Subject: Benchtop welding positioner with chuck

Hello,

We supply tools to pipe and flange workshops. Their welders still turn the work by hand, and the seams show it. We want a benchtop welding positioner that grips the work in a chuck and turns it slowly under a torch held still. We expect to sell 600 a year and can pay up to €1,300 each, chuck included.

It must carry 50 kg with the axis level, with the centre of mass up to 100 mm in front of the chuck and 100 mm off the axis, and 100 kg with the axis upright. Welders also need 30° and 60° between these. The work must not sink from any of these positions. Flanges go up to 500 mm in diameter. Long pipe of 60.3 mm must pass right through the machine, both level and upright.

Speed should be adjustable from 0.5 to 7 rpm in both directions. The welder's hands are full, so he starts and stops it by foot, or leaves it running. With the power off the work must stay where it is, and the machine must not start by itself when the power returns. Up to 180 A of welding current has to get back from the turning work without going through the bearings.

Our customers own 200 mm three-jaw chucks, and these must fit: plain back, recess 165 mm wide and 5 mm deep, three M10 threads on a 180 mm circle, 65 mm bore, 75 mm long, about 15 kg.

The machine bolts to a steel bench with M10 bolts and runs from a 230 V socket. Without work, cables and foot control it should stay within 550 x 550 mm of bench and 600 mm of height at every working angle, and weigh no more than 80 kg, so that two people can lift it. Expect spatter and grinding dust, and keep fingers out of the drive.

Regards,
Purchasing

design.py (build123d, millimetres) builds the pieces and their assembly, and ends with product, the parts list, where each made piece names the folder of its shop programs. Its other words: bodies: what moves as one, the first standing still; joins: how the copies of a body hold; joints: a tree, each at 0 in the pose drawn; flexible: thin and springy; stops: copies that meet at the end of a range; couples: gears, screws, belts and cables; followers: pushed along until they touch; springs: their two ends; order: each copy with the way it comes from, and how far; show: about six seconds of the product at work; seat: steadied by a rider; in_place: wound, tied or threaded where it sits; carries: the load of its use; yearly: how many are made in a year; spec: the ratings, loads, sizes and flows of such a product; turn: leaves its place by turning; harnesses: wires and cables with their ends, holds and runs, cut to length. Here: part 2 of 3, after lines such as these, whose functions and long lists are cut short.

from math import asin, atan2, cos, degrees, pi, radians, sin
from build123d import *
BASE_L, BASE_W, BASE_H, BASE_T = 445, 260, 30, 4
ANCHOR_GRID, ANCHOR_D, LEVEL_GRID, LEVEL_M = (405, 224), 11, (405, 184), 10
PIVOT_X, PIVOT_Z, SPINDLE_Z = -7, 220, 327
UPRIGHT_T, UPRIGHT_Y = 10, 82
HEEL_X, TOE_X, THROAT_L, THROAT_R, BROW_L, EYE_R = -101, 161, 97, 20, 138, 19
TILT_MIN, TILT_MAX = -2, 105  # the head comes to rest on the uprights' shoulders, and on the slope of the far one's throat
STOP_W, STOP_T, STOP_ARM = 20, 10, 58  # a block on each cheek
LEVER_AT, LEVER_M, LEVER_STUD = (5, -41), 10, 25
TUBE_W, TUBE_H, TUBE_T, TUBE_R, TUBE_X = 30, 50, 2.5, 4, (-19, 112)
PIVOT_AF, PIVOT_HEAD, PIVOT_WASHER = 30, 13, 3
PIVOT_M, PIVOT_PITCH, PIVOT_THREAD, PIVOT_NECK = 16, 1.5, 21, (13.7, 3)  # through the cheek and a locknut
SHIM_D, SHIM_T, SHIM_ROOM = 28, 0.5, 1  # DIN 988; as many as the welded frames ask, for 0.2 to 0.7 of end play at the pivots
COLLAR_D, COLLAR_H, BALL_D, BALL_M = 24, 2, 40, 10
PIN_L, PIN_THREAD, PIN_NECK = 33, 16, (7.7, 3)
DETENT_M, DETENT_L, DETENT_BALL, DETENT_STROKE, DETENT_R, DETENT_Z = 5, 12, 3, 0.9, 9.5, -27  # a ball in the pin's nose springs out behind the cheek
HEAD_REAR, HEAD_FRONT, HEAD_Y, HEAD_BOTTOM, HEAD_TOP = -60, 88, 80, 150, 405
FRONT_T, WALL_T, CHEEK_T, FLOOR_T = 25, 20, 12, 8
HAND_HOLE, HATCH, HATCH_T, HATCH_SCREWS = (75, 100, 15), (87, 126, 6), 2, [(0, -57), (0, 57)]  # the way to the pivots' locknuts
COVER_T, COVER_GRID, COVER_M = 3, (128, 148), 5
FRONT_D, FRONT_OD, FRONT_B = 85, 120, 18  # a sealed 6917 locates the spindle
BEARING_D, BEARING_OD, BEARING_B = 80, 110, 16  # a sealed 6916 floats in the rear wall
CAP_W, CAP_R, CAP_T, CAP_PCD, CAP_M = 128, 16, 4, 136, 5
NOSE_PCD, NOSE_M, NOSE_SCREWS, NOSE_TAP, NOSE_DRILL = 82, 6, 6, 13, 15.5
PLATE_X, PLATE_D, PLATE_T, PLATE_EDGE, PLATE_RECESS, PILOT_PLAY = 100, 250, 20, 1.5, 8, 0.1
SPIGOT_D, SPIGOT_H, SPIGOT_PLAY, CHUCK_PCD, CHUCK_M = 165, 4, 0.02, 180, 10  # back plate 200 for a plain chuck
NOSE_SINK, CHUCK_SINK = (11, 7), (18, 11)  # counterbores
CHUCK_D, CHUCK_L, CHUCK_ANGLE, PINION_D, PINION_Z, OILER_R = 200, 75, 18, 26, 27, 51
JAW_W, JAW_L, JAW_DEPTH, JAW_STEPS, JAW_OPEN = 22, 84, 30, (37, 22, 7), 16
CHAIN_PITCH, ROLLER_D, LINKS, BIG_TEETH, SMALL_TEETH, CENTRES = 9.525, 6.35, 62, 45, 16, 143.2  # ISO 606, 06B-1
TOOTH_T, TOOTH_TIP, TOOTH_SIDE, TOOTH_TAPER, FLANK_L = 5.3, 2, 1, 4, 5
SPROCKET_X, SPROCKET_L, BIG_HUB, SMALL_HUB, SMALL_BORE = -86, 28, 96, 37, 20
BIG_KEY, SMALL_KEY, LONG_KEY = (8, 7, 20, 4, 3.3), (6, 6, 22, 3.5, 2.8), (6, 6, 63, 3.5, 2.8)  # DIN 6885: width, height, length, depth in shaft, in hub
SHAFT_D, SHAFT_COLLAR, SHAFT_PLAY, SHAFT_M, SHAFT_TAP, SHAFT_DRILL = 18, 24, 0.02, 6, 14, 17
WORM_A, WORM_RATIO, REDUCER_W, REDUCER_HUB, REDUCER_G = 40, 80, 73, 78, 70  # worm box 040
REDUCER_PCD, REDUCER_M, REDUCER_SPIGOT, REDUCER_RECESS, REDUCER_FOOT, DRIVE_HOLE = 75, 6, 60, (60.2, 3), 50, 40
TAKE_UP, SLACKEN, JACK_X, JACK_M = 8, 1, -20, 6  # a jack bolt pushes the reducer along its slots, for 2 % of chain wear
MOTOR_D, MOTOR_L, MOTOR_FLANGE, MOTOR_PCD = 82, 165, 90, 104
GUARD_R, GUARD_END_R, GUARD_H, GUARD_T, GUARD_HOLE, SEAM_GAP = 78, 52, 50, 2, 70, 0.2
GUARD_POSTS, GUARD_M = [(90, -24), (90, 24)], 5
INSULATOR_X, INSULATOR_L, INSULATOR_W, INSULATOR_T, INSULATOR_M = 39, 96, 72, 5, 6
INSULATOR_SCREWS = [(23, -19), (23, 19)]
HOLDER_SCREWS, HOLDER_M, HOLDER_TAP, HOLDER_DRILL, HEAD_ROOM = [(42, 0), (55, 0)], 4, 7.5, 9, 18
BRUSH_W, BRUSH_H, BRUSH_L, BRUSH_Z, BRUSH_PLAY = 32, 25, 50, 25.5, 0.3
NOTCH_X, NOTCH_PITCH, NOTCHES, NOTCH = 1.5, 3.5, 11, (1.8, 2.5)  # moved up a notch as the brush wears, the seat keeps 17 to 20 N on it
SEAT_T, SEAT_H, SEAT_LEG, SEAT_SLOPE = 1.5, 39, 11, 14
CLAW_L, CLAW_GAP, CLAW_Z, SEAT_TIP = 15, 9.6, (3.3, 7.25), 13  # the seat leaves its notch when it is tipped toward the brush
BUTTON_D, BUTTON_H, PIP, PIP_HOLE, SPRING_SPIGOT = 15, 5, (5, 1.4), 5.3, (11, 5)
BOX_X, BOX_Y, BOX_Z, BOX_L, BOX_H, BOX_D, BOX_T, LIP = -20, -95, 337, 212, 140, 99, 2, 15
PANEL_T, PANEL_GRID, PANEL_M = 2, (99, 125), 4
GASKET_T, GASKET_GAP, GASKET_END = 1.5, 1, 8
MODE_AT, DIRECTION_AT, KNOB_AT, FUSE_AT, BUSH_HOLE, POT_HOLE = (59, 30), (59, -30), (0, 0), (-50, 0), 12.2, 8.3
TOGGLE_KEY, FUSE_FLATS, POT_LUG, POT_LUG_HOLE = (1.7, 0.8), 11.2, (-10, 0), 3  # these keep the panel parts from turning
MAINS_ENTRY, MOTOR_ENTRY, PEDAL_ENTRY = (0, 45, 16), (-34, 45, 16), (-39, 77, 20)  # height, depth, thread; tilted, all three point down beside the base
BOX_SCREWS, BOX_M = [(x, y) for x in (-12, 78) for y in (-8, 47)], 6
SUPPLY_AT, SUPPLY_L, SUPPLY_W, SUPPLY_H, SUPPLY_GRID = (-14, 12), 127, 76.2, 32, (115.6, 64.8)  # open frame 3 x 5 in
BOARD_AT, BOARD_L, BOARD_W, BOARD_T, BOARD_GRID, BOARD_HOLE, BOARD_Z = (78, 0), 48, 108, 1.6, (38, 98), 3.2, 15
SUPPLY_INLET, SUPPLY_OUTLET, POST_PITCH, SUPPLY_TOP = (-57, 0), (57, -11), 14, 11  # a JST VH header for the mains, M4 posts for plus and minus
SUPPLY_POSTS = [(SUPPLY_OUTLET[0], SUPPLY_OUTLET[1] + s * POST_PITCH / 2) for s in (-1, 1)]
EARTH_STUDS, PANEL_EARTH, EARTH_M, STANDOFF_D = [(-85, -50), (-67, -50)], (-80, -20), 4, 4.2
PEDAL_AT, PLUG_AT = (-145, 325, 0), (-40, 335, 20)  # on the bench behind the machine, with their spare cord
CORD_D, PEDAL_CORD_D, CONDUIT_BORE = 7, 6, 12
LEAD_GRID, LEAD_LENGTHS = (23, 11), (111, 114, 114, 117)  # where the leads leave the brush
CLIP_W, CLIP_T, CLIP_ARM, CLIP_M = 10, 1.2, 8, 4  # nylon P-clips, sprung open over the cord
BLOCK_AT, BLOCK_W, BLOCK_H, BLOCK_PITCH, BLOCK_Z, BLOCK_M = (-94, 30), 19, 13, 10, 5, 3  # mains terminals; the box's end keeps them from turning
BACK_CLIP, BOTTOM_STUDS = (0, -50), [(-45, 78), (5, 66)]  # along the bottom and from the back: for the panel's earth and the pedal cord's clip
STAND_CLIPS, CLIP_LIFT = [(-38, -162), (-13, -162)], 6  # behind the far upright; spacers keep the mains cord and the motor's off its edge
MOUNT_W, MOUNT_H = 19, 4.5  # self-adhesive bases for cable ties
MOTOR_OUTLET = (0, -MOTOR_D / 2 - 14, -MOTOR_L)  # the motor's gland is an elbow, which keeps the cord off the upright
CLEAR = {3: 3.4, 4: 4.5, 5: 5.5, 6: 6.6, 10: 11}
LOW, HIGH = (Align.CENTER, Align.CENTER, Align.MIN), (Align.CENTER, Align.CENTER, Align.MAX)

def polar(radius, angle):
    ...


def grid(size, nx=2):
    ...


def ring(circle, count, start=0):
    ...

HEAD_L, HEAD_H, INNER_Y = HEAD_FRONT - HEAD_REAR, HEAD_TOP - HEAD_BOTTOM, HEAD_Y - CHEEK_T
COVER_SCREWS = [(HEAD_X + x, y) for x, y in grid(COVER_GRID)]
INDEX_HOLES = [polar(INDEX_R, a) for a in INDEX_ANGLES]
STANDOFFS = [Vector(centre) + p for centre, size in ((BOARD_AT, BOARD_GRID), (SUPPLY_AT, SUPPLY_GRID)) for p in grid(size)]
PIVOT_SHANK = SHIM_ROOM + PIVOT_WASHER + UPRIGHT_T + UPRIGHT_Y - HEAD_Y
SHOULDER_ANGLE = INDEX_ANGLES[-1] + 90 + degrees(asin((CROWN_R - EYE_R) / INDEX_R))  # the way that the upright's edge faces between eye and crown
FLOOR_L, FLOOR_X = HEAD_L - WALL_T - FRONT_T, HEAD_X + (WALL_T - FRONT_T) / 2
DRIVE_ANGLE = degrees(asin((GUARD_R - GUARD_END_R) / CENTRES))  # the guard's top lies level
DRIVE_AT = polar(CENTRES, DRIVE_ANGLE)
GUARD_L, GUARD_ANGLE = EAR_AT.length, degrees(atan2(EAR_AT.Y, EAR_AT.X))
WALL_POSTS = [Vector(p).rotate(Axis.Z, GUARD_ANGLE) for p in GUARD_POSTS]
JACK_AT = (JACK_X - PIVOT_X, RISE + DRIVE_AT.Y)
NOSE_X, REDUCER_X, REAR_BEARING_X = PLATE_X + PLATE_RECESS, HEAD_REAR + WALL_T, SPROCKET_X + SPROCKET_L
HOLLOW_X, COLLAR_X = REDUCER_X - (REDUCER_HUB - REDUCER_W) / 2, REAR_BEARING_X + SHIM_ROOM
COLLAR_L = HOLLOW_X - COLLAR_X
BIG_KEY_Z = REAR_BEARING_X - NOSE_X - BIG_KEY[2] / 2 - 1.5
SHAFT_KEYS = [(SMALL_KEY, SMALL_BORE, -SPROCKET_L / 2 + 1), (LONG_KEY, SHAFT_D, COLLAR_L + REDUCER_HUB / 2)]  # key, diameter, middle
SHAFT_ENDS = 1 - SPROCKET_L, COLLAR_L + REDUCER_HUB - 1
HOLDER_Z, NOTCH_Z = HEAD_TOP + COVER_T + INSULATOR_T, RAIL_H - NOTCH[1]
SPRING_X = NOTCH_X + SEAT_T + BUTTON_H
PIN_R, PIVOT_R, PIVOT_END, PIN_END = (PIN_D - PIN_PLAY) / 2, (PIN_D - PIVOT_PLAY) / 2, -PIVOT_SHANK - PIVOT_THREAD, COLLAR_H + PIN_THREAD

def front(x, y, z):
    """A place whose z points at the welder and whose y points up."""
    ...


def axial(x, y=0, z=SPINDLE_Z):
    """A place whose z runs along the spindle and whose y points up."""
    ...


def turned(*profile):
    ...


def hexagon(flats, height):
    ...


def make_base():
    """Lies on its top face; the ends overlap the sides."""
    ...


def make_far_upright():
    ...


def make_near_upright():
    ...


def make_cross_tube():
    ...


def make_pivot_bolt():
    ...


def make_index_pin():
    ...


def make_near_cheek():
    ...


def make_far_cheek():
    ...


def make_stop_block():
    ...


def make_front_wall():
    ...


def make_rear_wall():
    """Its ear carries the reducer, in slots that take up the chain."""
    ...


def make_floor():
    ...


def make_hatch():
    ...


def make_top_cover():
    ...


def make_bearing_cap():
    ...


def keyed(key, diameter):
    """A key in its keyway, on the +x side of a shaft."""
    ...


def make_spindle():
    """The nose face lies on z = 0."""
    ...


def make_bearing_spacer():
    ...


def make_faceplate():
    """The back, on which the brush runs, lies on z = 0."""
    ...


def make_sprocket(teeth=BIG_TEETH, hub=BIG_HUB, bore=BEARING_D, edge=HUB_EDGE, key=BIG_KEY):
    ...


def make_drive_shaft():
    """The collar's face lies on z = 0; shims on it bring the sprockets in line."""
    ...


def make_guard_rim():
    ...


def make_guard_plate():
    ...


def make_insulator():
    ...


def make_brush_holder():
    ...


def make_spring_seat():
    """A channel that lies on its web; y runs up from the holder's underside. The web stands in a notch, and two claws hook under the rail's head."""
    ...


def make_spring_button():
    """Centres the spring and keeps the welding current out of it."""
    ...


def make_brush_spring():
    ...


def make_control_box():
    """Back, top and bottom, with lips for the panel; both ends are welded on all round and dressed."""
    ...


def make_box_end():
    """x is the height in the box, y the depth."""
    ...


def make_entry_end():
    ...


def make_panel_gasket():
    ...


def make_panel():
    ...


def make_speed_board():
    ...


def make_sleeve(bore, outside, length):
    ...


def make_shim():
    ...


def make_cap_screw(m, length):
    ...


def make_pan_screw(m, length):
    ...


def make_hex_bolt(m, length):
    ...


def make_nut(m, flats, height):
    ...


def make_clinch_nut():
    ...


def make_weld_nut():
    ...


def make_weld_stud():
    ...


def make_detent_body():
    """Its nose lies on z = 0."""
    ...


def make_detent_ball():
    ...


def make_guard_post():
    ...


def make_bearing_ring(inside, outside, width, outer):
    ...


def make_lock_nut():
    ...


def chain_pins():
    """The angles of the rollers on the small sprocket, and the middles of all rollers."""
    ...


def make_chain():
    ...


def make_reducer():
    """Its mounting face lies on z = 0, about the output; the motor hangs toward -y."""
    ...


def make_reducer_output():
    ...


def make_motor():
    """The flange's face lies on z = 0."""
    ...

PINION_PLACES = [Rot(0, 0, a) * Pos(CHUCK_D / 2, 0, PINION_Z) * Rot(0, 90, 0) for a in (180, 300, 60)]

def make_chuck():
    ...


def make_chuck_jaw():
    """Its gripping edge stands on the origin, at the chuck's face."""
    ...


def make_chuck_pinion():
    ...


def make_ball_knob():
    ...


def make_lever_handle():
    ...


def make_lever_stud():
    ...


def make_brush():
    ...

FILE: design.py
def make_lug(outside, hole, t, barrel, length, fork=False):
    with BuildPart() as lug:
        with BuildSketch():
            Circle(outside / 2)
            Rectangle(length - barrel, 0.8 * barrel, align=(Align.MIN, Align.CENTER))
            Circle(hole / 2, mode=Mode.SUBTRACT)
            if fork:
                Rectangle(outside, hole, align=(Align.MAX, Align.CENTER), mode=Mode.SUBTRACT)
        extrude(amount=t)
        with Locations((length, 0, barrel / 2)):
            Cylinder(barrel / 2, 1.2 * barrel, rotation=(0, 90, 0), align=HIGH)
    return lug.part


def fluted(diameter, height, flutes, cutter, depth):
    with BuildPart() as grip:
        with BuildSketch():
            Circle(diameter / 2)
            with PolarLocations((diameter + cutter) / 2 - depth, flutes):
                Circle(cutter / 2, mode=Mode.SUBTRACT)
        extrude(amount=height)
    return grip.part


TOGGLE_TABS, POT_TABS, FUSE_TABS = [-9.5, 0, 9.5], [-7.5, 0, 7.5], [(0, 0, -33), (0, -5, -33)]


def make_toggle():
    """Panel parts seat on the panel's back at z = 0."""
    with BuildPart() as switch:
        Box(19, 29, 20, align=HIGH)
        add(make_sleeve(8.2, 12, 9))
        with Locations((0, -BUSH_HOLE / 2)):
            Box(TOGGLE_KEY[0] + 0.2, 2 * TOGGLE_KEY[1] + 0.4, 9, align=LOW, mode=Mode.SUBTRACT)  # keyway
        with Locations([(0, y, -20) for y in TOGGLE_TABS]):
            Box(6.3, 0.8, 8, align=HIGH)
    return switch.part


def make_toggle_lever():
    with BuildPart() as lever:
        Cone(2.8, 3.7, 22, align=LOW)
        fillet(lever.edges().sort_by(Axis.Z)[-1], 2.5)
        Sphere(4)
    return lever.part


def make_toggle_boot():
    with BuildPart() as boot:
        add(fluted(20, 4, 30, 1.2, 0.5))
        add(turned((0, 4), (8.5, 4), (8, 7.5), (5.5, 10), (0, 10)))
        Hole(6, 7.5)
        Hole(4.6)
    return boot.part


def make_power_supply():
    with BuildPart() as supply:
        Box(SUPPLY_L, SUPPLY_W, BOARD_T, align=LOW)
        with Locations(grid(SUPPLY_GRID)):
            Hole(CLEAR[3] / 2)
        Box(100, SUPPLY_W - 4, SUPPLY_H, align=LOW)
        with Locations(SUPPLY_INLET):
            Box(8.5, 19.7, SUPPLY_TOP, align=LOW)
        with Locations(SUPPLY_POSTS):
            Box(8, 8, SUPPLY_TOP, align=LOW)
            with Locations((0, 0, SUPPLY_TOP + 1)):
                add(make_pan_screw(4, 6))
    return supply.part


def make_potentiometer():
    with BuildPart() as pot:
        Cylinder(12, 10, align=HIGH)
        add(make_sleeve(6.1, 8, 7))
        with Locations(POT_LUG):
            Box(1, 2.5, PANEL_T, align=LOW)
        with Locations([(x, -11, -3.5) for x in POT_TABS]):
            Box(2.2, 22, 0.5)
    return pot.part


def make_knob():
    with BuildPart() as knob:
        add(turned((0, 0), (13.5, 0), (13.5, 2), (11, 4), (0, 4)))
        add(fluted(23, 18, 8, 9, 1.3))
        Hole(7.5, 5)  # covers the potentiometer's nut
        Hole(3, 15.5)
        with Locations((0, 0, 18)):
            Hole(7.5, 0.5)
            Box(23, 1, 1, align=(Align.MIN, Align.CENTER, Align.CENTER), mode=Mode.SUBTRACT)  # pointer
        with Locations((0, 0, 11)):
            Cylinder(1.5, 12, rotation=(0, -90, 0), align=LOW, mode=Mode.SUBTRACT)
    return knob.part


def make_fuse_holder():
    """Its flange seats on the panel's face at z = 0."""
    with BuildPart() as holder:
        add(turned((0, -26), (5, -26), (5, -10), (6, -10), (6, 0), (8, 0), (8, 4), (0, 4)))
        add(fluted(13.5, 13, 20, 1.2, 0.4))
        with GridLocations(FUSE_FLATS + 1.8, 0, 2, 1):
            Box(2, 12, 10, align=HIGH, mode=Mode.SUBTRACT)  # flats
        with Locations(FUSE_TABS):
            Box(4.8, 0.5, 14, align=LOW)
    return holder.part


def make_gland(thread, flats, bore, socket, dome):
    with BuildPart() as gland:
        add(hexagon(flats, 4.5))
        with Locations((0, 0, 5.5)):
            add(hexagon(flats, 13 - dome))
        add(turned((0, -8), (thread / 2, -8), (thread / 2, 0), (0.47 * flats, 0), (0.47 * flats, 18.5 - dome), (0.47 * flats - dome / 2, 19), (0, 19)))
        Hole(bore / 2)
        with Locations((0, 0, 19)):
            Hole(socket / 2, 12)
    return gland.part


def make_clip(cord):
    """The screw stands on the origin; the cord runs along y, on its -x side."""
    r = cord / 2 + CLIP_T
    with BuildPart() as clip:
        with BuildSketch():
            Circle(CLIP_W / 2)
            Rectangle(CLIP_ARM + cord / 2, CLIP_W, align=(Align.MAX, Align.CENTER))
        extrude(amount=2 * CLIP_T)
        with Locations((-CLIP_ARM - cord / 2, 0, r)):
            Cylinder(r, CLIP_W, rotation=(90, 0, 0))
            Cylinder(cord / 2, CLIP_W, rotation=(90, 0, 0), mode=Mode.SUBTRACT)
        Hole(CLEAR[CLIP_M] / 2)
    return clip.part


def make_terminal_block():
    """The wires run along y."""
    with BuildPart() as block:
        Box(BLOCK_W, BLOCK_W, BLOCK_H, align=LOW)
        Hole(CLEAR[BLOCK_M] / 2)
        with Locations((0, 0, BLOCK_Z)), GridLocations(BLOCK_PITCH, BLOCK_W, 2, 2):
            Cylinder(1.8, 12, rotation=(90, 0, 0), mode=Mode.SUBTRACT)
        with Locations((0, 0, BLOCK_H)), GridLocations(BLOCK_PITCH, 11, 2, 2):
            Hole(2, 3)
            Box(4, 0.8, 8, mode=Mode.SUBTRACT)  # sunk clamp screws
    return block.part


def make_tie_mount():
    """The bundle runs along y, and the tie passes under the saddle."""
    with BuildPart() as mount:
        with BuildSketch():
            RectangleRounded(MOUNT_W, MOUNT_W, 2)
        extrude(amount=1.8)
        Box(6, 8, MOUNT_H, align=LOW)
        with Locations((0, 0, 1.8)):
            Box(6, 4, 1.5, align=LOW, mode=Mode.SUBTRACT)
    return mount.part


def make_plug():
    with BuildPart() as plug:
        add(turned((0, 0), (18.4, 0), (18.4, 17.5), (20, 17.5), (20, 22), (10, 38), (6.5, 38), (5, 62), (0, 62)))
        with Locations((-9.5, 0), (9.5, 0)):
            Cylinder(2.4, 19, align=HIGH)
    return plug.part


PEDAL_HINGE, PEDAL_LIP, PEDAL_SPRING_AT, PEDAL_SPRING_L = (0, 100, 46), (74, 62, 24), (0, 62, 9), 33


def make_pedal_base():
    """The foot comes from -y."""
    with BuildPart() as base:
        with BuildSketch(Plane.XY.offset(2)):
            with Locations((0, 90)):
                RectangleRounded(82, 180, 8)
            with Locations((0, 9)):
                SlotOverall(10, 6.5, rotation=90, mode=Mode.SUBTRACT)  # for a floor screw
        extrude(amount=7)
        with Locations((0, 143, 2)):
            Box(82, 70, 56, align=LOW)
        with Locations((0, 143, 58)):
            Box(*PEDAL_LIP, mode=Mode.SUBTRACT)
        with Locations(PEDAL_SPRING_AT):
            Cylinder(6, 6, align=LOW)
        with Locations((0, 104, 2)):
            Box(40, 16, 46, align=LOW)
        with Locations(PEDAL_HINGE):
            Cylinder(2.5, 122, rotation=(0, 90, 0))
        with Locations((0, 90)), GridLocations(62, 160, 2, 2):
            Cylinder(7, 2, align=LOW)
        with Locations((0, 178, 24)):
            Cylinder(12, 14, rotation=(-90, 0, 0), align=LOW)  # conduit entry
            Cylinder(8, 14, rotation=(-90, 0, 0), align=LOW, mode=Mode.SUBTRACT)
    return base.part


def make_pedal_hood():
    def arch(y, foot, shoulder, eaves, crown, top):
        return Plane.XZ.offset(-y) * Polygon((-foot, 0), (foot, 0), (shoulder, eaves), (crown, top), (-crown, top), (-shoulder, eaves), align=None)
    outside = loft([arch(0, 75, 68, 104, 42, 117), arch(112, 62, 56, 88, 41, 104)])
    inside = loft([arch(0, 71.5, 64.5, 101.5, 41, 113.5), arch(112, 58.5, 52.5, 86, 40, 100.5)])
    for y, *opening in ((36, 64, 58, 95, 40, 107), (76, 54, 52, 78, 36, 84)):  # ribs
        inside -= extrude(arch(y, 75, 68, 104, 42, 117) - arch(y, *opening), 3)
    with BuildPart() as hood:
        with Locations((0, 143, 58)):
            Box(82, 70, 45, align=LOW)
            Box(*PEDAL_LIP)
        fillet(hood.edges().group_by(Axis.Z)[-1], 7)
        add(outside - inside)
        with Locations((0, 110, 80)):
            Box(82, 4, 23, align=LOW)
        with Locations(PEDAL_HINGE):
            Cylinder(2.5, 130, rotation=(0, 90, 0), mode=Mode.SUBTRACT)
    return hood.part


def make_pedal_spring():
    with BuildPart() as spring:
        with BuildLine():
            coil = Helix(6, PEDAL_SPRING_L - 1.6, 7, center=(0, 0, 0.8))
        with BuildSketch(Plane(coil @ 0, z_dir=coil % 0)):
            Circle(0.8)
        sweep(is_frenet=True)
    return spring.part


def make_pedal_treadle():
    with BuildPart() as treadle:
        with BuildSketch(Plane.XY.offset(PEDAL_HINGE[2] - 4)):
            with Locations((0, 53)):
                RectangleRounded(84, 106, 6)
            with Locations((0, 103)):
                Rectangle(41, 20, mode=Mode.SUBTRACT)
            Circle(10, mode=Mode.SUBTRACT)
        extrude(amount=8)
        with Locations([Pos(22 * s, y, PEDAL_HINGE[2] + 4) * Rot(0, 0, -25 * s) for s in (-1, 1) for y in range(16, 88, 9)]):
            Box(32, 2.5, 2)  # grip ribs
        with Locations(PEDAL_SPRING_AT), Locations((0, 0, PEDAL_SPRING_L)):
            Cone(5, 6, 6, align=HIGH)
        with Locations(PEDAL_HINGE):
            Cylinder(2.6, 96, rotation=(0, 90, 0), mode=Mode.SUBTRACT)
    return treadle.part


# ---- Places

OVER = Rot(180, 0, 0)
NEAR = front(PIVOT_X, -UPRIGHT_Y - UPRIGHT_T, PIVOT_Z)  # the near upright's face, at the pivot
PIVOTS = [NEAR, front(PIVOT_X, UPRIGHT_Y + UPRIGHT_T, PIVOT_Z) * OVER]
PIN = NEAR * Pos(INDEX_HOLES[0])
DETENT = PIN * Pos(DETENT_R, 0, DETENT_Z) * Rot(0, 90, 0)
STOPS = [front(PIVOT_X, y, PIVOT_Z) * Rot(0, 0, SHOULDER_ANGLE - TILT_MIN) * Pos(EYE_R + STOP_W / 2, -STOP_ARM) for y in (-HEAD_Y, HEAD_Y + STOP_T)]
FLOOR = Pos(FLOOR_X, 0, HEAD_BOTTOM)
LEVER = NEAR * Pos(*LEVER_AT, HEAD_Y + LEVER_STUD - UPRIGHT_Y - UPRIGHT_T) * Rot(0, 0, 180)
ANCHORS = [Pos(x, y, BASE_H) for x, y in grid(ANCHOR_GRID)[::3]]
SPIN = Rot(0, 0, CHUCK_ANGLE)
NOSE, PLATE, CHUCK = axial(NOSE_X) * SPIN, axial(PLATE_X) * SPIN, axial(PLATE_X + PLATE_T) * SPIN
JAWS = [CHUCK * Rot(0, 0, a) * Pos(JAW_OPEN, 0, CHUCK_L) for a in (0, 120, 240)]
REDUCER = axial(REDUCER_X) * Pos(DRIVE_AT)
REDUCER_BOLTS = [REDUCER * Pos(p.X, p.Y, -WALL_T) * OVER for p in ring(REDUCER_PCD, 4, 45)]
JACK = front(JACK_X, HEAD_Y, PIVOT_Z + JACK_AT[1]) * OVER
SHAFT = axial(COLLAR_X) * Pos(DRIVE_AT) * Rot(0, 0, DRIVE_ANGLE + chain_pins()[0][0])
SHAFT_WASHERS = [SHAFT * Pos(0, 0, SHAFT_ENDS[1] + 1), SHAFT * Pos(0, 0, -SHIM_ROOM - SPROCKET_L) * OVER]
MOTOR = Pos(REDUCER_X + REDUCER_W / 2, DRIVE_AT.X + WORM_A, SPINDLE_Z + DRIVE_AT.Y - REDUCER_G)
GUARD = axial(HEAD_REAR - GUARD_H) * Rot(0, 0, GUARD_ANGLE)
HOLDER, SEAT = Pos(0, 0, HOLDER_Z), axial(NOTCH_X, 0, HOLDER_Z)
SEAT_PIVOT = SEAT * Pos(0, NOTCH_Z, CLAW_L - SEAT_T)
BRUSH = axial(PLATE_X - BRUSH_L, 0, HOLDER_Z + BRUSH_Z)
SPRING = axial(SPRING_X, 0, HOLDER_Z + BRUSH_Z)
LUG = Pos(-83, -3, HOLDER_Z) * Rot(35, 0, 0)
BOX = front(BOX_X, BOX_Y, BOX_Z)
PANEL, BOARD, SUPPLY = BOX * Pos(0, 0, BOX_D + GASKET_GAP), BOX * Pos(*BOARD_AT, BOARD_Z), BOX * Pos(*SUPPLY_AT, BOARD_Z)
MODE, DIRECTION, POT, FUSE = PANEL * Pos(MODE_AT), PANEL * Pos(DIRECTION_AT), PANEL * Pos(KNOB_AT), PANEL * Pos(*FUSE_AT, PANEL_T)
KNOB = POT * Pos(0, 0, PANEL_T + 1) * Rot(0, 0, 225)
ENTRIES = [BOX * Pos(-BOX_L / 2, y, z) * Rot(0, -90, 0) for y, z, _ in (MAINS_ENTRY, MOTOR_ENTRY, PEDAL_ENTRY)]
BOTTOM_PLACES = [BOX * Pos(x, BOX_T - BOX_H / 2, z) * Rot(-90, 0, 0) for x, z in BOTTOM_STUDS]
EARTHS = [*[BOX * Pos(*p, BOX_T) * Rot(0, 0, a) for p, a in zip(EARTH_STUDS, (110, 115))], BOTTOM_PLACES[0], PANEL * Pos(*PANEL_EARTH, -4) * OVER]
BLOCK, MOTOR_CLIP, PEDAL_CLIP = BOX * Pos(*BLOCK_AT, BOX_T), BOX * Pos(*BACK_CLIP, BOX_T) * Rot(0, 0, -90), BOTTOM_PLACES[1] * Rot(0, 0, -90)
UPRIGHT_CLIPS = [front(PIVOT_X, UPRIGHT_Y + UPRIGHT_T + CLIP_LIFT, PIVOT_Z) * Pos(p) * Rot(0, 0, a) * OVER for p, a in zip(STAND_CLIPS, (90, -90))]
MOUNTS = [BOX * Pos(BOX_T - BOX_L / 2, 45, 62) * Rot(0, 90, 90), BOX * Pos(BOX_L / 2 - BOX_T, -22, 55) * Rot(0, -90, 0),  # for the fuse's leads and the pedal's cord
          BOX * Pos(45, BOX_H / 2 - BOX_T, 62) * Rot(90, 0, 90), PANEL * Pos(8, 32) * Rot(0, 0, 90) * OVER, PANEL * Pos(27, -10) * OVER]  # for the panel's loom
PEDAL, PLUG = Pos(PEDAL_AT) * Rot(0, 0, 90), Pos(PLUG_AT) * Rot(90, 30, 0)

if __name__ == "__main__":
    assembly = Compound(children=[
        Pos(0, 0, BASE_H) * OVER * make_base(),  # Base-1
        NEAR * Pos(0, 0, -UPRIGHT_T) * make_near_upright(),  # Near upright-1
        front(PIVOT_X, UPRIGHT_Y + UPRIGHT_T, PIVOT_Z) * make_far_upright(),  # Far upright-1
        *[front(x, 0, BASE_H + TUBE_H / 2) * make_cross_tube() for x in TUBE_X],  # Cross tube
        *[p * Pos(0, 0, z) * make_sleeve(8.4, 18, 1.6) for z in (0, -BASE_T - 1.6) for p in ANCHORS],  # Anchor washer
        *[p * Pos(0, 0, 1.6) * make_hex_bolt(8, 16) for p in ANCHORS],  # Anchor bolt
        *[p * Pos(0, 0, -BASE_T - 1.6) * OVER * make_nut(8, 13, 6.8) for p in ANCHORS],  # Anchor nut
        *[p * make_sleeve(21, 37, PIVOT_WASHER) for p in PIVOTS],  # Pivot washer
        *[PIVOTS[side] * Pos(0, 0, PIVOT_WASHER + k * SHIM_T) * make_shim() for side, k in ((0, 0), (0, 1), (1, 0))],  # Pivot shim
        *[p * Pos(0, 0, PIVOT_WASHER + SHIM_ROOM) * Rot(0, 0, 15) * make_pivot_bolt() for p in PIVOTS],  # Pivot bolt
        *[p * Pos(0, 0, INNER_Y - UPRIGHT_Y - UPRIGHT_T) * OVER * make_nut(PIVOT_M, 24, 8) for p in PIVOTS],  # Pivot nut
        PIN * make_index_pin(),  # Index pin-1
        PIN * Pos(0, 0, COLLAR_H) * make_ball_knob(),  # Ball knob-1
        DETENT * make_detent_body(),  # Detent body-1
        DETENT * make_detent_ball(),  # Detent ball-1
        LEVER * make_lever_stud(),  # Lever stud-1
        LEVER * make_lever_handle(),  # Lever handle-1
        LEVER * Pos(0, 0, 29) * make_pan_screw(5, 4),  # Lever screw-1
        front(PIVOT_X, -INNER_Y, PIVOT_Z) * make_near_cheek(),  # Near cheek-1
        front(PIVOT_X, HEAD_Y, PIVOT_Z) * make_far_cheek(),  # Far cheek-1
        *[p * make_stop_block() for p in STOPS],  # Stop block
        axial(HEAD_FRONT - FRONT_T) * make_front_wall(),  # Front wall-1
        axial(HEAD_REAR) * make_rear_wall(),  # Rear wall-1
        FLOOR * make_floor(),  # Floor-1
        FLOOR * OVER * make_hatch(),  # Hatch-1
        *[FLOOR * Pos(*p, -HATCH_T) * OVER * make_pan_screw(COVER_M, 10) for p in HATCH_SCREWS],  # Hatch screw
        Pos(0, 0, HEAD_TOP) * make_top_cover(),  # Top cover-1
        *[Pos(*p, HEAD_TOP) * OVER * make_clinch_nut() for p in INSULATOR_SCREWS],  # Insulator nut
        *[Pos(*p, HEAD_TOP + COVER_T) * make_sleeve(5.3, 10, 1) for p in COVER_SCREWS],  # Cover washer
        *[Pos(*p, HEAD_TOP + COVER_T + 1) * make_pan_screw(COVER_M, 12) for p in COVER_SCREWS],  # Cover screw
        axial(HEAD_FRONT - FRONT_B) * make_bearing_ring(FRONT_D, FRONT_OD, FRONT_B, True),  # Front bearing outer ring-1
        axial(HEAD_FRONT - FRONT_B) * make_bearing_ring(FRONT_D, FRONT_OD, FRONT_B, False),  # Front bearing inner ring-1
        axial(REAR_BEARING_X) * make_bearing_ring(BEARING_D, BEARING_OD, BEARING_B, True),  # Bearing outer ring-1
        axial(REAR_BEARING_X) * make_bearing_ring(BEARING_D, BEARING_OD, BEARING_B, False),  # Bearing inner ring-1
        axial(HEAD_FRONT) * make_bearing_cap(),  # Bearing cap-1
        *[axial(HEAD_FRONT + CAP_T) * Pos(p) * make_cap_screw(CAP_M, 12) for p in ring(CAP_PCD, 4, 45)],  # Cap screw
        NOSE * make_spindle(),  # Spindle-1
        axial(REAR_BEARING_X + BEARING_B) * make_bearing_spacer(),  # Bearing spacer-1

        NOSE * Pos(0, 0, BIG_KEY_Z) * keyed(BIG_KEY, BEARING_D),  # Spindle key-1
        axial(SPROCKET_X) * SPIN * make_sprocket(),  # Spindle sprocket-1
        axial(SPROCKET_X) * OVER * make_lock_nut(),  # Lock nut-1
        PLATE * make_faceplate(),  # Faceplate-1
        *[CHUCK * Pos(p.X, p.Y, SPIGOT_H - NOSE_SINK[1]) * make_cap_screw(NOSE_M, 20) for p in ring(NOSE_PCD, NOSE_SCREWS)],  # Faceplate screw
        *[PLATE * Pos(p.X, p.Y, CHUCK_SINK[1]) * OVER * make_cap_screw(CHUCK_M, 25) for p in ring(CHUCK_PCD, 3, 30)],  # Chuck screw
        CHUCK * make_chuck(),  # Chuck body-1
        *[p * make_chuck_jaw() for p in JAWS],  # Chuck jaw
        *[CHUCK * p * make_chuck_pinion() for p in PINION_PLACES],  # Chuck pinion
        CHUCK * Pos(0, 0, CHUCK_L - 6) * Pos(polar(OILER_R, 60)) * make_sleeve(3, 10, 6),  # Chuck oiler-1
        REDUCER * make_reducer(),  # Reducer case-1
        SHAFT * Pos(0, 0, COLLAR_L) * make_reducer_output(),  # Reducer output-1
        *[p * make_sleeve(6.4, 17, 3) for p in REDUCER_BOLTS],  # Reducer washer
        *[p * Pos(0, 0, 3) * make_sleeve(6.1, 11.8, 1.6) for p in REDUCER_BOLTS],  # Reducer lock washer
        *[p * Pos(0, 0, 4.6) * make_hex_bolt(REDUCER_M, 35) for p in REDUCER_BOLTS],  # Reducer bolt
        JACK * Pos(0, 0, DRIVE_AT.X - REDUCER_FOOT - HEAD_Y - 4) * make_hex_bolt(JACK_M, 25),  # Jack bolt-1
        JACK * make_nut(JACK_M, 10, 3),  # Jack nut-1
        MOTOR * make_motor(),  # Motor-1
        *[MOTOR * Pos(p.X, p.Y, -10) * OVER * make_cap_screw(REDUCER_M, 20) for p in ring(MOTOR_PCD, 4, 45)],  # Motor screw
        SHAFT * make_drive_shaft(),  # Drive shaft-1
        SHAFT * Pos(0, 0, SHAFT_KEYS[0][2]) * keyed(SMALL_KEY, SMALL_BORE),  # Shaft key-1
        SHAFT * Pos(0, 0, SHAFT_KEYS[1][2]) * keyed(LONG_KEY, SHAFT_D),  # Reducer key-1
        *[SHAFT * Pos(0, 0, -k * SHIM_T) * make_shim() for k in (1, 2)],  # Shaft shim
        SHAFT * Pos(0, 0, -SHIM_ROOM - SPROCKET_L) * make_sprocket(SMALL_TEETH, SMALL_HUB, SMALL_BORE, 0.5, SMALL_KEY),  # Drive sprocket-1
        *[p * make_sleeve(6.4, 30, 2) for p in SHAFT_WASHERS],  # Shaft washer
        *[p * Pos(0, 0, 2) * make_sleeve(6.1, 11.8, 1.6) for p in SHAFT_WASHERS],  # Shaft lock washer
        *[p * Pos(0, 0, 3.6) * make_hex_bolt(SHAFT_M, 16) for p in SHAFT_WASHERS],  # Shaft bolt
        axial(SPROCKET_X + TOOTH_T / 2) * Rot(0, 0, DRIVE_ANGLE) * make_chain(),  # Chain-1
        *[axial(HEAD_REAR) * Pos(p) * OVER * make_guard_post() for p in WALL_POSTS],  # Guard post
        GUARD * make_guard_rim(),  # Guard rim-1
        GUARD * Pos(0, 0, -GUARD_T) * make_guard_plate(),  # Guard plate-1
        *[GUARD * Pos(*p, -GUARD_T) * OVER * make_pan_screw(GUARD_M, 10) for p in GUARD_POSTS],  # Guard screw
        HOLDER * Pos(0, 0, -INSULATOR_T) * make_insulator(),  # Insulator-1
        *[HOLDER * Pos(p) * make_sleeve(6.4, 12, 1.6) for p in INSULATOR_SCREWS],  # Insulator washer
        *[HOLDER * Pos(*p, 1.6) * make_cap_screw(INSULATOR_M, 16) for p in INSULATOR_SCREWS],  # Insulator screw
        HOLDER * make_brush_holder(),  # Brush holder-1
        *[HOLDER * Pos(*p, -INSULATOR_T) * OVER * make_pan_screw(HOLDER_M, 10) for p in HOLDER_SCREWS],  # Holder screw
        SEAT * make_spring_seat(),  # Spring seat-1
        *[p * make_spring_button() for p in (SPRING * Pos(0, 0, -BUTTON_H), BRUSH * OVER)],  # Spring button
        SPRING * make_brush_spring(),  # Brush spring-1
        BRUSH * make_brush(),  # Brush-1
        LUG * make_lug(21, 10, 1.5, 11, 28, True),  # Fork lug-1
        *[BOX * Pos(p) * OVER * make_sleeve(6.4, 12, -BOX_Y - HEAD_Y) for p in BOX_SCREWS],  # Box spacer
        BOX * make_control_box(),  # Control box-1
        BOX * Plane.YZ.offset(BOX_L / 2 - BOX_T).location * make_box_end(),  # Box end-1
        BOX * Plane.YZ.offset(-BOX_L / 2).location * make_entry_end(),  # Entry end-1
        *[BOX * Pos(*p, BOX_D - BOX_T) * OVER * make_weld_nut() for p in grid(PANEL_GRID, 3)],  # Panel nut
        *[BOX * Pos(*p, BOX_T) * make_sleeve(6.4, 11, 0.7) for p in BOX_SCREWS],  # Box washer
        *[BOX * Pos(*p, BOX_T + 0.7) * make_pan_screw(BOX_M, 30) for p in BOX_SCREWS],  # Box screw
        *[BOX * Pos(p) * make_sleeve(3, STANDOFF_D, BOARD_Z) for p in STANDOFFS],  # Standoff
        BOARD * make_speed_board(),  # Speed board-1
        SUPPLY * make_power_supply(),  # Power supply-1
        *[BOX * Pos(p.X, p.Y, BOARD_Z + BOARD_T) * make_pan_screw(3, 8) for p in STANDOFFS],  # Board screw
        *[p * Pos(0, 0, -BOX_T) * Cylinder(EARTH_M / 2, 12, align=LOW) for p in EARTHS[:3]],  # Earth stud
        PANEL * Pos(PANEL_EARTH) * OVER * make_weld_stud(),  # Panel stud-1
        PANEL * Pos(*PANEL_EARTH, -0.8) * OVER * make_nut(EARTH_M, 7, 3.2),  # Stud nut-1
        *[p * make_lug(8.5, 4.3, 0.8, 5, 16) for p in EARTHS],  # Earth terminal
        *[p * Pos(0, 0, 0.8) * make_sleeve(4.3, 8, 0.5) for p in EARTHS],  # Earth washer
        *[p * Pos(0, 0, 1.3) * make_nut(EARTH_M, 7, 3.2) for p in EARTHS],  # Earth nut
        BLOCK * Pos(0, 0, -BOX_T) * Cylinder(BLOCK_M / 2, 20, align=LOW),  # Block stud-1
        BLOCK * make_terminal_block(),  # Terminal block-1
        BLOCK * Pos(0, 0, BLOCK_H) * make_nut(BLOCK_M, 5.5, 4),  # Block nut-1
        *[p * Pos(0, 0, -BOX_T) * Cylinder(CLIP_M / 2, 12, align=LOW) for p in (MOTOR_CLIP, PEDAL_CLIP)],  # Clip stud
        *[p * make_clip(CORD_D) for p in (MOTOR_CLIP, *UPRIGHT_CLIPS)],  # Cord clip
        PEDAL_CLIP * make_clip(PEDAL_CORD_D),  # Pedal cord clip-1
        *[p * Pos(0, 0, 2 * CLIP_T) * make_sleeve(4.3, 9, 0.8) for p in (MOTOR_CLIP, PEDAL_CLIP, *UPRIGHT_CLIPS)],  # Clip washer
        *[p * Pos(0, 0, 2 * CLIP_T + 0.8) * make_nut(CLIP_M, 7, 5) for p in (MOTOR_CLIP, PEDAL_CLIP)],  # Clip nut
        *[p * Pos(0, 0, 2 * CLIP_T + 0.8) * make_pan_screw(CLIP_M, 16) for p in UPRIGHT_CLIPS],  # Clip screw
        *[p * Pos(0, 0, -CLIP_LIFT) * make_sleeve(4.3, CLIP_W, CLIP_LIFT) for p in UPRIGHT_CLIPS],  # Clip spacer
        *[p * make_tie_mount() for p in MOUNTS],  # Tie mount
        *[p * make_gland(MAINS_ENTRY[2], 21, 7, 7.5, 4) for p in ENTRIES[:2]],  # Cable gland
        *[p * Pos(0, 0, -BOX_T) * OVER * make_nut(MAINS_ENTRY[2], 22, 5) for p in ENTRIES[:2]],  # Gland nut
        ENTRIES[2] * make_gland(PEDAL_ENTRY[2], 24, 11, 16, 0.5),  # Conduit fitting-1
        ENTRIES[2] * Pos(0, 0, -BOX_T) * OVER * make_nut(PEDAL_ENTRY[2], 24, 4),  # Conduit nut-1
        PANEL * make_panel(),  # Panel-1
        PANEL * Pos(0, 0, -GASKET_T) * make_panel_gasket(),  # Panel gasket-1
        *[PANEL * Pos(*p, PANEL_T) * make_pan_screw(PANEL_M, 10) for p in grid(PANEL_GRID, 3)],  # Panel screw
        MODE * make_toggle(),  # Mode switch-1
        MODE * Pos(0, 0, 7) * make_toggle_lever(),  # Mode lever-1
        DIRECTION * make_toggle(),  # Direction switch-1
        DIRECTION * Pos(0, 0, 7) * make_toggle_lever(),  # Direction lever-1
        *[p * Pos(0, 0, PANEL_T) * make_toggle_boot() for p in (MODE, DIRECTION)],  # Switch boot
        POT * make_potentiometer(),  # Potentiometer-1
        POT * Cylinder(3, 18, align=LOW),  # Potentiometer shaft-1
        POT * Pos(0, 0, PANEL_T) * make_nut(8, 11, 2.5),  # Potentiometer nut-1
        KNOB * make_knob(),  # Knob-1
        KNOB * Pos(0, 0, 17.5) * Cylinder(7.5, 0.5, align=LOW),  # Knob cap-1
        KNOB * Pos(-9, 0, 11) * Rot(0, -90, 0) * Cylinder(1.5, 6, align=HIGH),  # Knob screw-1
        FUSE * make_fuse_holder(),  # Fuse holder-1
        FUSE * Pos(0, 0, -PANEL_T) * OVER * make_nut(12, 14, 3),  # Fuse holder nut-1
        PEDAL * make_pedal_base(),  # Pedal base-1
        PEDAL * make_pedal_hood(),  # Pedal hood-1
        PEDAL * Pos(PEDAL_SPRING_AT) * make_pedal_spring(),  # Pedal spring-1
        PEDAL * make_pedal_treadle(),  # Pedal treadle-1
        PLUG * make_plug(),  # Mains plug-1
    ])

# ---- The product

PAINT, BLACK, ZINC, S235 = "#5a6473 paint", "blackened steel", "zinc steel", "mild steel S235"
X, Y, Z = Vector(1, 0, 0), Vector(0, 1, 0), Vector(0, 0, 1)
TILT_RANGE, LEVER_SLACK, PIN_OUT, JAW_RANGE = [TILT_MIN, TILT_MAX], 100, PIN_L + 3, [-14, 26]


def at(place, *point):
    return (place * Pos(*point)).position


def way(place, *direction):
    return at(place, *direction) - place.position


def copies(name, count):
    return [f"{name}-{k + 1}" for k in range(count)]


def one(*names):
    return [f"{name}-1" for name in names]


def made(name, material, finish, **more):
    return {name: {"folder": name.lower().replace(" ", "_"), "material": material, "finish": finish, **more}}


def unit(name, material, finish, grams, *threads):
    return {"bought": name, "material": material, "finish": finish, "grams": grams, **({"threads": list(threads)} if threads else {})}


def thread(male, d, pitch, start, end, x=0, y=0):
    return {"male": male, "d": d, "pitch": pitch, "from": [x, y, start], "to": [x, y, end]}


def put(what, side=Z, travel=40):
    return {"put": [what] if isinstance(what, str) else what, "from": side, "travel": travel}


def group(name, first, *steps):
    return {"group": name, "steps": [{"put": first}, *steps]}


def joint(name, kind, on, place, axis, **more):
    return {"name": name, "type": kind, "on": on, "moves": name, "at": place.position, "axis": axis, **more}


def end(copy, by, place, point, out, row=None, **more):
    return {"on": copy, "by": by, "at": at(place, *point), "out": way(place, *out), **({"row": way(place, *row)} if row else {}), **more}


def socket(ref, **more):
    return {"board": "Speed board-1", "ref": ref, **more}


def earth(k):
    return end([*copies("Earth stud", 3), "Panel stud-1"][k - 1], "ring M4", EARTHS[k - 1], (16, 0, 2.5), X, Z, drawn=f"Earth terminal-{k}")


def strip(hold, length):
    """The jacket ends so far behind a hold."""
    return {"by": "strip", "at": hold["at"] + length * hold["along"], "along": hold["along"], "body": "tilt"}


def gland(copy, place):
    return {"by": copy, "at": at(place, 0, 0, 13), "along": way(place, 0, 0, -1)}


def clip(copy, place, cord):
    return {"by": copy, "at": at(place, -CLIP_ARM - cord / 2, 0, CLIP_T + cord / 2), "along": X}


def tie(k, bundle):
    return {"tie": f"Tie mount-{k}", "at": at(MOUNTS[k - 1], 0, 0, MOUNT_H + bundle / 2), "along": way(MOUNTS[k - 1], 0, 1, 0)}


def coil(x, y, radius, turns):
    """A cord's spare length, wound down onto the bench."""
    return [Vector(x, y, CORD_D * (0.5 + turns - a / 360)) + polar(radius, a) for a in range(0, 360 * turns + 1, 30)]


def inside(*points):
    """Points in the control box: from its middle to the right and up, and from its back toward the panel."""
    return [at(BOX, *p) for p in points]


CHUCK_NAME = "three-jaw chuck 200, recess 165, bore 65"
MOTOR_NAME = (f"permanent-magnet DC gear motor 24 V 125 W 6.7 A with 100-pulse encoder and worm box 040, ratio {WORM_RATIO}, 22.5 rpm, 27.5 N m, hollow shaft 18, "
              "1.2 m lead")
FRONT_BEARING_NAME = "deep groove ball bearing 6917 sealed, 85 x 120 x 18, 32 kN"
BEARING_NAME = "deep groove ball bearing 6916 sealed, 80 x 110 x 16, 25 kN"
LEVER_NAME = "ratchet handle with M10 x 25 stud, flat 78 mm arm, die-cast zinc"
TOGGLE_NAME = "booted toggle switch SPDT, centre off, M12 bush with keyway, 6.3 tabs, 10 A 250 V"
POT_NAME, KNOB_NAME = "rotary potentiometer 24 mm, 10k linear, round shaft, M8", "fluted control knob 23 x 18, skirt 27, 6 mm shaft"
PEDAL_NAME, DETENT_NAME = "foot switch, momentary, 15 A 250 V, 150 x 180, guard, 2 m lead", "ball plunger M5 x 12, slot, steel, 6 to 12 N"
ON_SPINDLE = [*one("Spindle", "Front bearing inner ring", "Bearing inner ring", "Bearing spacer", "Spindle key", "Spindle sprocket", "Lock nut", "Faceplate",
                   "Chuck body", "Chuck oiler"), *copies("Faceplate screw", NOSE_SCREWS), *copies("Chuck screw", 3), *copies("Chuck pinion", 3)[1:]]
ON_HEAD = [*one("Near cheek", "Far cheek", "Front wall", "Rear wall", "Floor", "Hatch", "Top cover", "Front bearing outer ring", "Bearing outer ring", "Bearing cap",
                "Reducer case", "Motor", "Jack bolt", "Jack nut", "Chain", "Guard rim", "Guard plate", "Insulator", "Brush holder", "Brush spring",
                "Fork lug", "Control box", "Box end", "Entry end", "Power supply", "Speed board", "Conduit fitting", "Conduit nut", "Panel",
                "Panel gasket", "Panel stud", "Stud nut", "Mode switch", "Direction switch", "Potentiometer", "Potentiometer nut", "Fuse holder", "Fuse holder nut"),
           *[c for n in ("Pivot bolt", "Pivot washer", "Pivot nut", "Stop block", "Hatch screw", "Guard post", "Guard screw", "Insulator nut", "Insulator washer",
                         "Insulator screw", "Holder screw", "Cable gland", "Gland nut", "Switch boot") for c in copies(n, 2)],
           *[c for n in ("Cover washer", "Cover screw", "Cap screw", "Reducer washer", "Reducer lock washer", "Reducer bolt", "Motor screw", "Box spacer", "Box washer",
                         "Box screw", "Earth terminal", "Earth washer", "Earth nut") for c in copies(n, 4)],
           *copies("Pivot shim", 3), *copies("Earth stud", 3), *copies("Panel nut", 6), *copies("Panel screw", 6), *copies("Standoff", 8), *copies("Board screw", 8),
           *one("Terminal block", "Block stud", "Block nut", "Cord clip", "Pedal cord clip"), *copies("Tie mount", 5),
           *[c for n in ("stud", "washer", "nut") for c in copies(f"Clip {n}", 2)]]

# ---- Wiring

MAINS_AMPS, MOTOR_AMPS, SIGNAL_AMPS, WELD_AMPS = 1, 6.7, 0.02, 200
MAINS_GLAND, MOTOR_HOLD, PEDAL_TIE = gland("Cable gland-1", ENTRIES[0]), clip("Cord clip-1", MOTOR_CLIP, CORD_D), tie(2, PEDAL_CORD_D)

# The gland takes the pull; the earth core is the longest, and has a stud of its own. The plug is the disconnect
MAINS_CORD = {
    "name": "Mains cord", "after": "Mains plug-1",
    "ends": {"plug": end("Mains plug-1", "mould", PLUG, (0, 0, 62), Z), "strip": strip(MAINS_GLAND, 26), "earth": {**earth(1), "fitted_in_place": True},
             "block": end("Terminal block-1", "ferrule", BLOCK, (0, -BLOCK_W / 2, BLOCK_Z), -Y, X, pitch=BLOCK_PITCH)},
    "holds": {"stand": clip("Cord clip-2", UPRIGHT_CLIPS[0], CORD_D), "gland": MAINS_GLAND},
    "runs": [["stand", 1330, (-10, 106, 44), (20, 135, 37), *coil(-35, 205, 58, 3), "plug"],
             ["gland", 460, (-165, -138, 330), (-178, -125, 300), (-174, -95, 260), (-157, -50, 212), (-142, -10, 170), (-115, 50, 110), (-88, 103, 55), "stand"],
             ["gland", 26, "strip", 60, *inside((-84, 2, 36), (-92, 1, 16)), "block"],
             ["strip", 95, *inside((-80, -8, 50), (-88, -18, 42), (-97, -12, 20), (-96, -20, 6)), "earth"]],
    "cables": [{"kind": "3x1 rubber cable H05RN-F", "d": CORD_D, "from": "plug", "to": "strip",
                "cores": [["L", "L", "L", "brown", MAINS_AMPS], ["N", "N", "N", "blue", MAINS_AMPS], ["PE", "PE", "PE", "green-yellow"]]}],
    "wires": [["L", "strip.L", "block.1", "1 mm2 brown", MAINS_AMPS], ["N", "strip.N", "block.2", "1 mm2 blue", MAINS_AMPS],
              ["PE", "strip.PE", "earth.1", "1 mm2 green-yellow"]]}

# Mains keeps to the entry end of the box, and reaches only the fuse and the supply; the fuse's sleeved loop lets the panel come off
MAINS_LOOM = {
    "name": "Mains loom", "after": "Earth nut-1",
    "ends": {"block": end("Terminal block-1", "ferrule", BLOCK, (0, BLOCK_W / 2, BLOCK_Z), Y, X, pitch=BLOCK_PITCH),
             "fuse": end("Fuse holder-1", "flag 4.8", FUSE, (0, -2.5, -30), -X, Y, pins={pin: at(FUSE, *p) for pin, p in zip(("end", "side"), FUSE_TABS)}),
             "supply": end("Power supply-1", "JST VH 5", SUPPLY, (*SUPPLY_INLET, SUPPLY_TOP), Z, -Y, after="Board screw-1"), "earth": earth(2)},
    "holds": {"fork": {"at": at(BOX, -93, 49, 36), "along": Y}, "tie": tie(1, 5.7)},
    "runs": [["block", 40, *inside((-94, 54, 18)), "fork", 75, *inside((-84, 40, 52), (-73, 22, 52)), "supply"],
             ["supply", 80, *inside((-74, -4, 40), (-83, -14, 22), (-82, -22, 7)), "earth"],
             {"via": ["fork", 27, "tie", 135, *inside((-88, 48, 84), (-68, 38, 86), (-85, 18, 80), (-78, -2, 72)), "fuse"], "cover": "sleeve"}],
    "wires": [["L", "block.1", "fuse.end", "1 mm2 brown", MAINS_AMPS], ["L_FUSED", "fuse.side", "supply.1", "1 mm2 brown", MAINS_AMPS],
              ["N", "block.2", "supply.3", "1 mm2 blue", MAINS_AMPS], ["PE", "earth.1", "supply.5", "1 mm2 green-yellow"]]}

# The panel carries the fuse and sits on a gasket, so it has an earth lead of its own
PANEL_BOND = {
    "name": "Panel earth", "after": "Earth nut-4", "ends": {"box": earth(3), "panel": earth(4)},
    "runs": [["box", 150, *inside((-12, -55, 76), (-5, -30, 66), (-25, -22, 68), (-38, -30, 88)), "panel"]],
    "wires": [["PE", "box.1", "panel.1", "1.5 mm2 green-yellow flex"]]}

SUPPLY_LEAD = {
    "name": "24 V lead", "after": "Board screw-1",
    "ends": {"supply": end("Power supply-1", "ring M4", SUPPLY, (*SUPPLY_OUTLET, SUPPLY_TOP), X, Z,
                           pins={pin: at(SUPPLY, *p, SUPPLY_TOP) for pin, p in zip(("plus", "minus"), SUPPLY_POSTS)}), "board": socket("J1")},
    "runs": [["supply", 68, *inside((66, 1, 44), (84, 1, 52)), "board"]],
    "wires": [["+24V", "supply.plus", "board.1", "AWG16 red", MOTOR_AMPS], ["GND", "supply.minus", "board.2", "AWG16 black", MOTOR_AMPS]]}

# Two cores feed the armature and three serve the encoder; the grey one is their screen's sleeved drain, joined only at the board
# The cord is threaded bare and gets its plugs in the box; a loop on each side of the stand's clip takes up the tilt
MOTOR_CORES = [("MOTOR_1", "armature.1", "1 mm2", "red", MOTOR_AMPS), ("MOTOR_2", "armature.2", "1 mm2", "black", MOTOR_AMPS),
               ("+5V", "encoder.1", "0.25 mm2", "yellow", SIGNAL_AMPS), ("PULSE", "encoder.2", "0.25 mm2", "green", SIGNAL_AMPS),
               ("GND", "encoder.3", "0.25 mm2", "white", SIGNAL_AMPS), ("GND", "encoder.4", "0.25 mm2", "grey", 0)]
MOTOR_CORD = {
    "name": "Motor cord", "after": "Board screw-1",
    "ends": {"motor": end("Motor-1", "lead", MOTOR, MOTOR_OUTLET, -Z), "strip": strip(MOTOR_HOLD, 25),
             "armature": socket("J2", fitted_in_place=True), "encoder": socket("J4", fitted_in_place=True)},
    "holds": {"stand": clip("Cord clip-3", UPRIGHT_CLIPS[1], CORD_D), "gland": gland("Cable gland-2", ENTRIES[1]), "clip": MOTOR_HOLD},
    "runs": [["motor", 380, (0, 145, 70), (40, 200, 30), (100, 175, 30), (75, 110, 60), "stand"],
             ["gland", 455, (-172, -138, 285), (-168, -120, 220), (-150, -100, 145), (-138, -60, 95), (-128, 10, 80), (-105, 75, 74), (-65, 103, 70), "stand"],
             ["gland", 127, "clip", 25, "strip"],
             {"via": ["strip", 95, *inside((45, -45, 25), (62, -50, 54)), "armature"], "cover": "twisted"},
             {"via": ["strip", 135, *inside((42, -34, 25), (46, -15, 50), (48, 20, 52)), "encoder"], "cover": "sleeve"}],
    "cables": [{"kind": "2x1+4x0.25 screened flexible PUR cable", "d": CORD_D, "from": "motor", "to": "strip",
                "cores": [[net, str(k), str(k), f"{colour} {size}", amps] for k, (net, _, size, colour, amps) in enumerate(MOTOR_CORES, 1)]}],
    "wires": [[net, f"strip.{k}", pin, f"{size} {colour}", amps] for k, (net, pin, size, colour, amps) in enumerate(MOTOR_CORES, 1)]}

# The conduit reaches from the bench to the floor, and its fittings take the pull; in the box the cord follows the bottom, away from the mains
PEDAL_CORD = {
    "name": "Pedal cord", "after": "Board screw-1",
    "ends": {"pedal": end("Pedal base-1", "lead", PEDAL, (0, 178, 24), Y), "strip": strip(PEDAL_TIE, 15), "board": socket("J6")},
    "holds": {"entry": {"by": "Pedal base-1", "at": at(PEDAL, 0, 186, 24), "along": way(PEDAL, 0, 1, 0)}, "fitting": gland("Conduit fitting-1", ENTRIES[2]),
              "clip": clip("Pedal cord clip-1", PEDAL_CLIP, PEDAL_CORD_D), "tie": PEDAL_TIE},
    "runs": [{"via": ["fitting", 1500, (-185, -168, 275), (-212, -150, 200), (-212, -90, 115), (-190, 0, 60), (-150, 100, 45), (-125, 230, 20), (-105, 400, 9),
                      (-170, 550, 9), (-340, 590, 9), (-460, 470, 12), (-400, 340, 22), "entry"], "cover": f"conduit {CONDUIT_BORE}"},
             ["entry", 8, "pedal"], ["fitting", 130, "clip", 122, *inside((68, -62, 55)), "tie", 15, "strip", 45, "board"]],
    "cables": [{"kind": "2x0.34 cable", "d": PEDAL_CORD_D, "from": "pedal", "to": "strip",
                "cores": [["PEDAL", "1", "1", "black", SIGNAL_AMPS], ["RUN_IN", "2", "2", "white", SIGNAL_AMPS]]}],
    "wires": [["PEDAL", "strip.1", "board.1", "0.34 mm2 black", SIGNAL_AMPS], ["RUN_IN", "strip.2", "board.2", "0.34 mm2 white", SIGNAL_AMPS]]}

# Wired on the loose panel, with one plug on a service loop
# The mode switch feeds the board's run input, directly or by way of the pedal; the direction switch feeds one of two more
PANEL_LOOM = {
    "name": "Panel loom", "after": "Tie mount-4",
    "ends": {"board": socket("J3"), "speed": end("Potentiometer-1", "solder", POT, (0, -22, -3.5), -Y, X, pitch=POT_TABS[2]),
             **{name.lower(): end(f"{name} switch-1", "flag 6.3", p, (0, 0, -28), -X, Y, pitch=TOGGLE_TABS[2]) for name, p in (("Mode", MODE), ("Direction", DIRECTION))}},
    "holds": {"roof": tie(3, 5.9), "upper": tie(4, 5.9), "fork": {"at": at(PANEL, 22, 31, -8), "along": X}, "lower": tie(5, 4.6)},
    "runs": [{"via": ["board", 60, *inside((70, 55, 54)), "roof", 150, *inside((5, 58, 64), (-22, 48, 72), (-18, 34, 90)), "upper", 14, "fork"], "cover": "braid"},
             ["fork", 42, "mode"], ["fork", 44, "lower", 52, "direction"], ["lower", 60, *inside((14, -38, 90)), "speed"]],
    "wires": [[net, start, stop, f"AWG22 {colour}", SIGNAL_AMPS] for net, start, stop, colour in [
        ("+5V", "board.1", "speed.3", "red"), ("WIPER", "board.2", "speed.2", "white"), ("GND", "board.3", "speed.1", "black"),
        ("FEED", "board.4", "mode.2", "orange"), ("FEED", "mode.2", "direction.2", "orange"), ("RUN_IN", "board.5", "mode.3", "turquoise"),
        ("FORWARD_IN", "board.6", "direction.1", "grey"), ("REVERSE_IN", "board.7", "direction.3", "pink"), ("PEDAL", "board.8", "mode.1", "yellow")]]}

# The brush's own braids, sleeved and crimped together in the lug for the welder's return; they pass on both sides of the spring's seat
BRUSH_LEADS = {
    "name": "Brush leads", "after": "Fork lug-1",
    "ends": {"lug": end("Fork lug-1", "fork M10", LUG, (28, 0, 5.5), X, Z, drawn="Fork lug-1", mm2=50),
             **{f"brush {k}": end("Brush-1", "lead", BRUSH, (x, y, 0), -Z) for k, (x, y) in enumerate(grid(LEAD_GRID), 1)}},
    "runs": [[f"brush {k}", LEAD_LENGTHS[k - 1], (0, 1.5 * x, HOLDER_Z + 14 + 0.8 * y), "lug"] for k, (x, y) in enumerate(grid(LEAD_GRID), 1)],
    "wires": [["WELD", f"brush {k}.1", "lug.1", "12.5 mm2 black silicone", WELD_AMPS / 4] for k in range(1, 5)]}

product = {
    "name": "Benchtop welding positioner with chuck",
    "yearly": 600,
    "pieces": {
        **made("Base", S235, PAINT), **made("Near upright", S235, PAINT), **made("Far upright", S235, PAINT), **made("Cross tube", S235, PAINT),
        **made("Near cheek", S235, PAINT, threads=[thread(False, PIVOT_M, PIVOT_PITCH, 0, CHEEK_T)]),
        **made("Far cheek", S235, PAINT, threads=[thread(False, PIVOT_M, PIVOT_PITCH, 0, CHEEK_T)]),
        **made("Front wall", S235, PAINT), **made("Rear wall", S235, PAINT), **made("Floor", S235, PAINT), **made("Top cover", S235, PAINT),
        **made("Stop block", S235, PAINT), **made("Hatch", "steel DC01", PAINT),
        **made("Pivot bolt", "steel C45", BLACK, threads=[thread(True, PIVOT_M, PIVOT_PITCH, -PIVOT_SHANK - PIVOT_NECK[1], PIVOT_END)]),
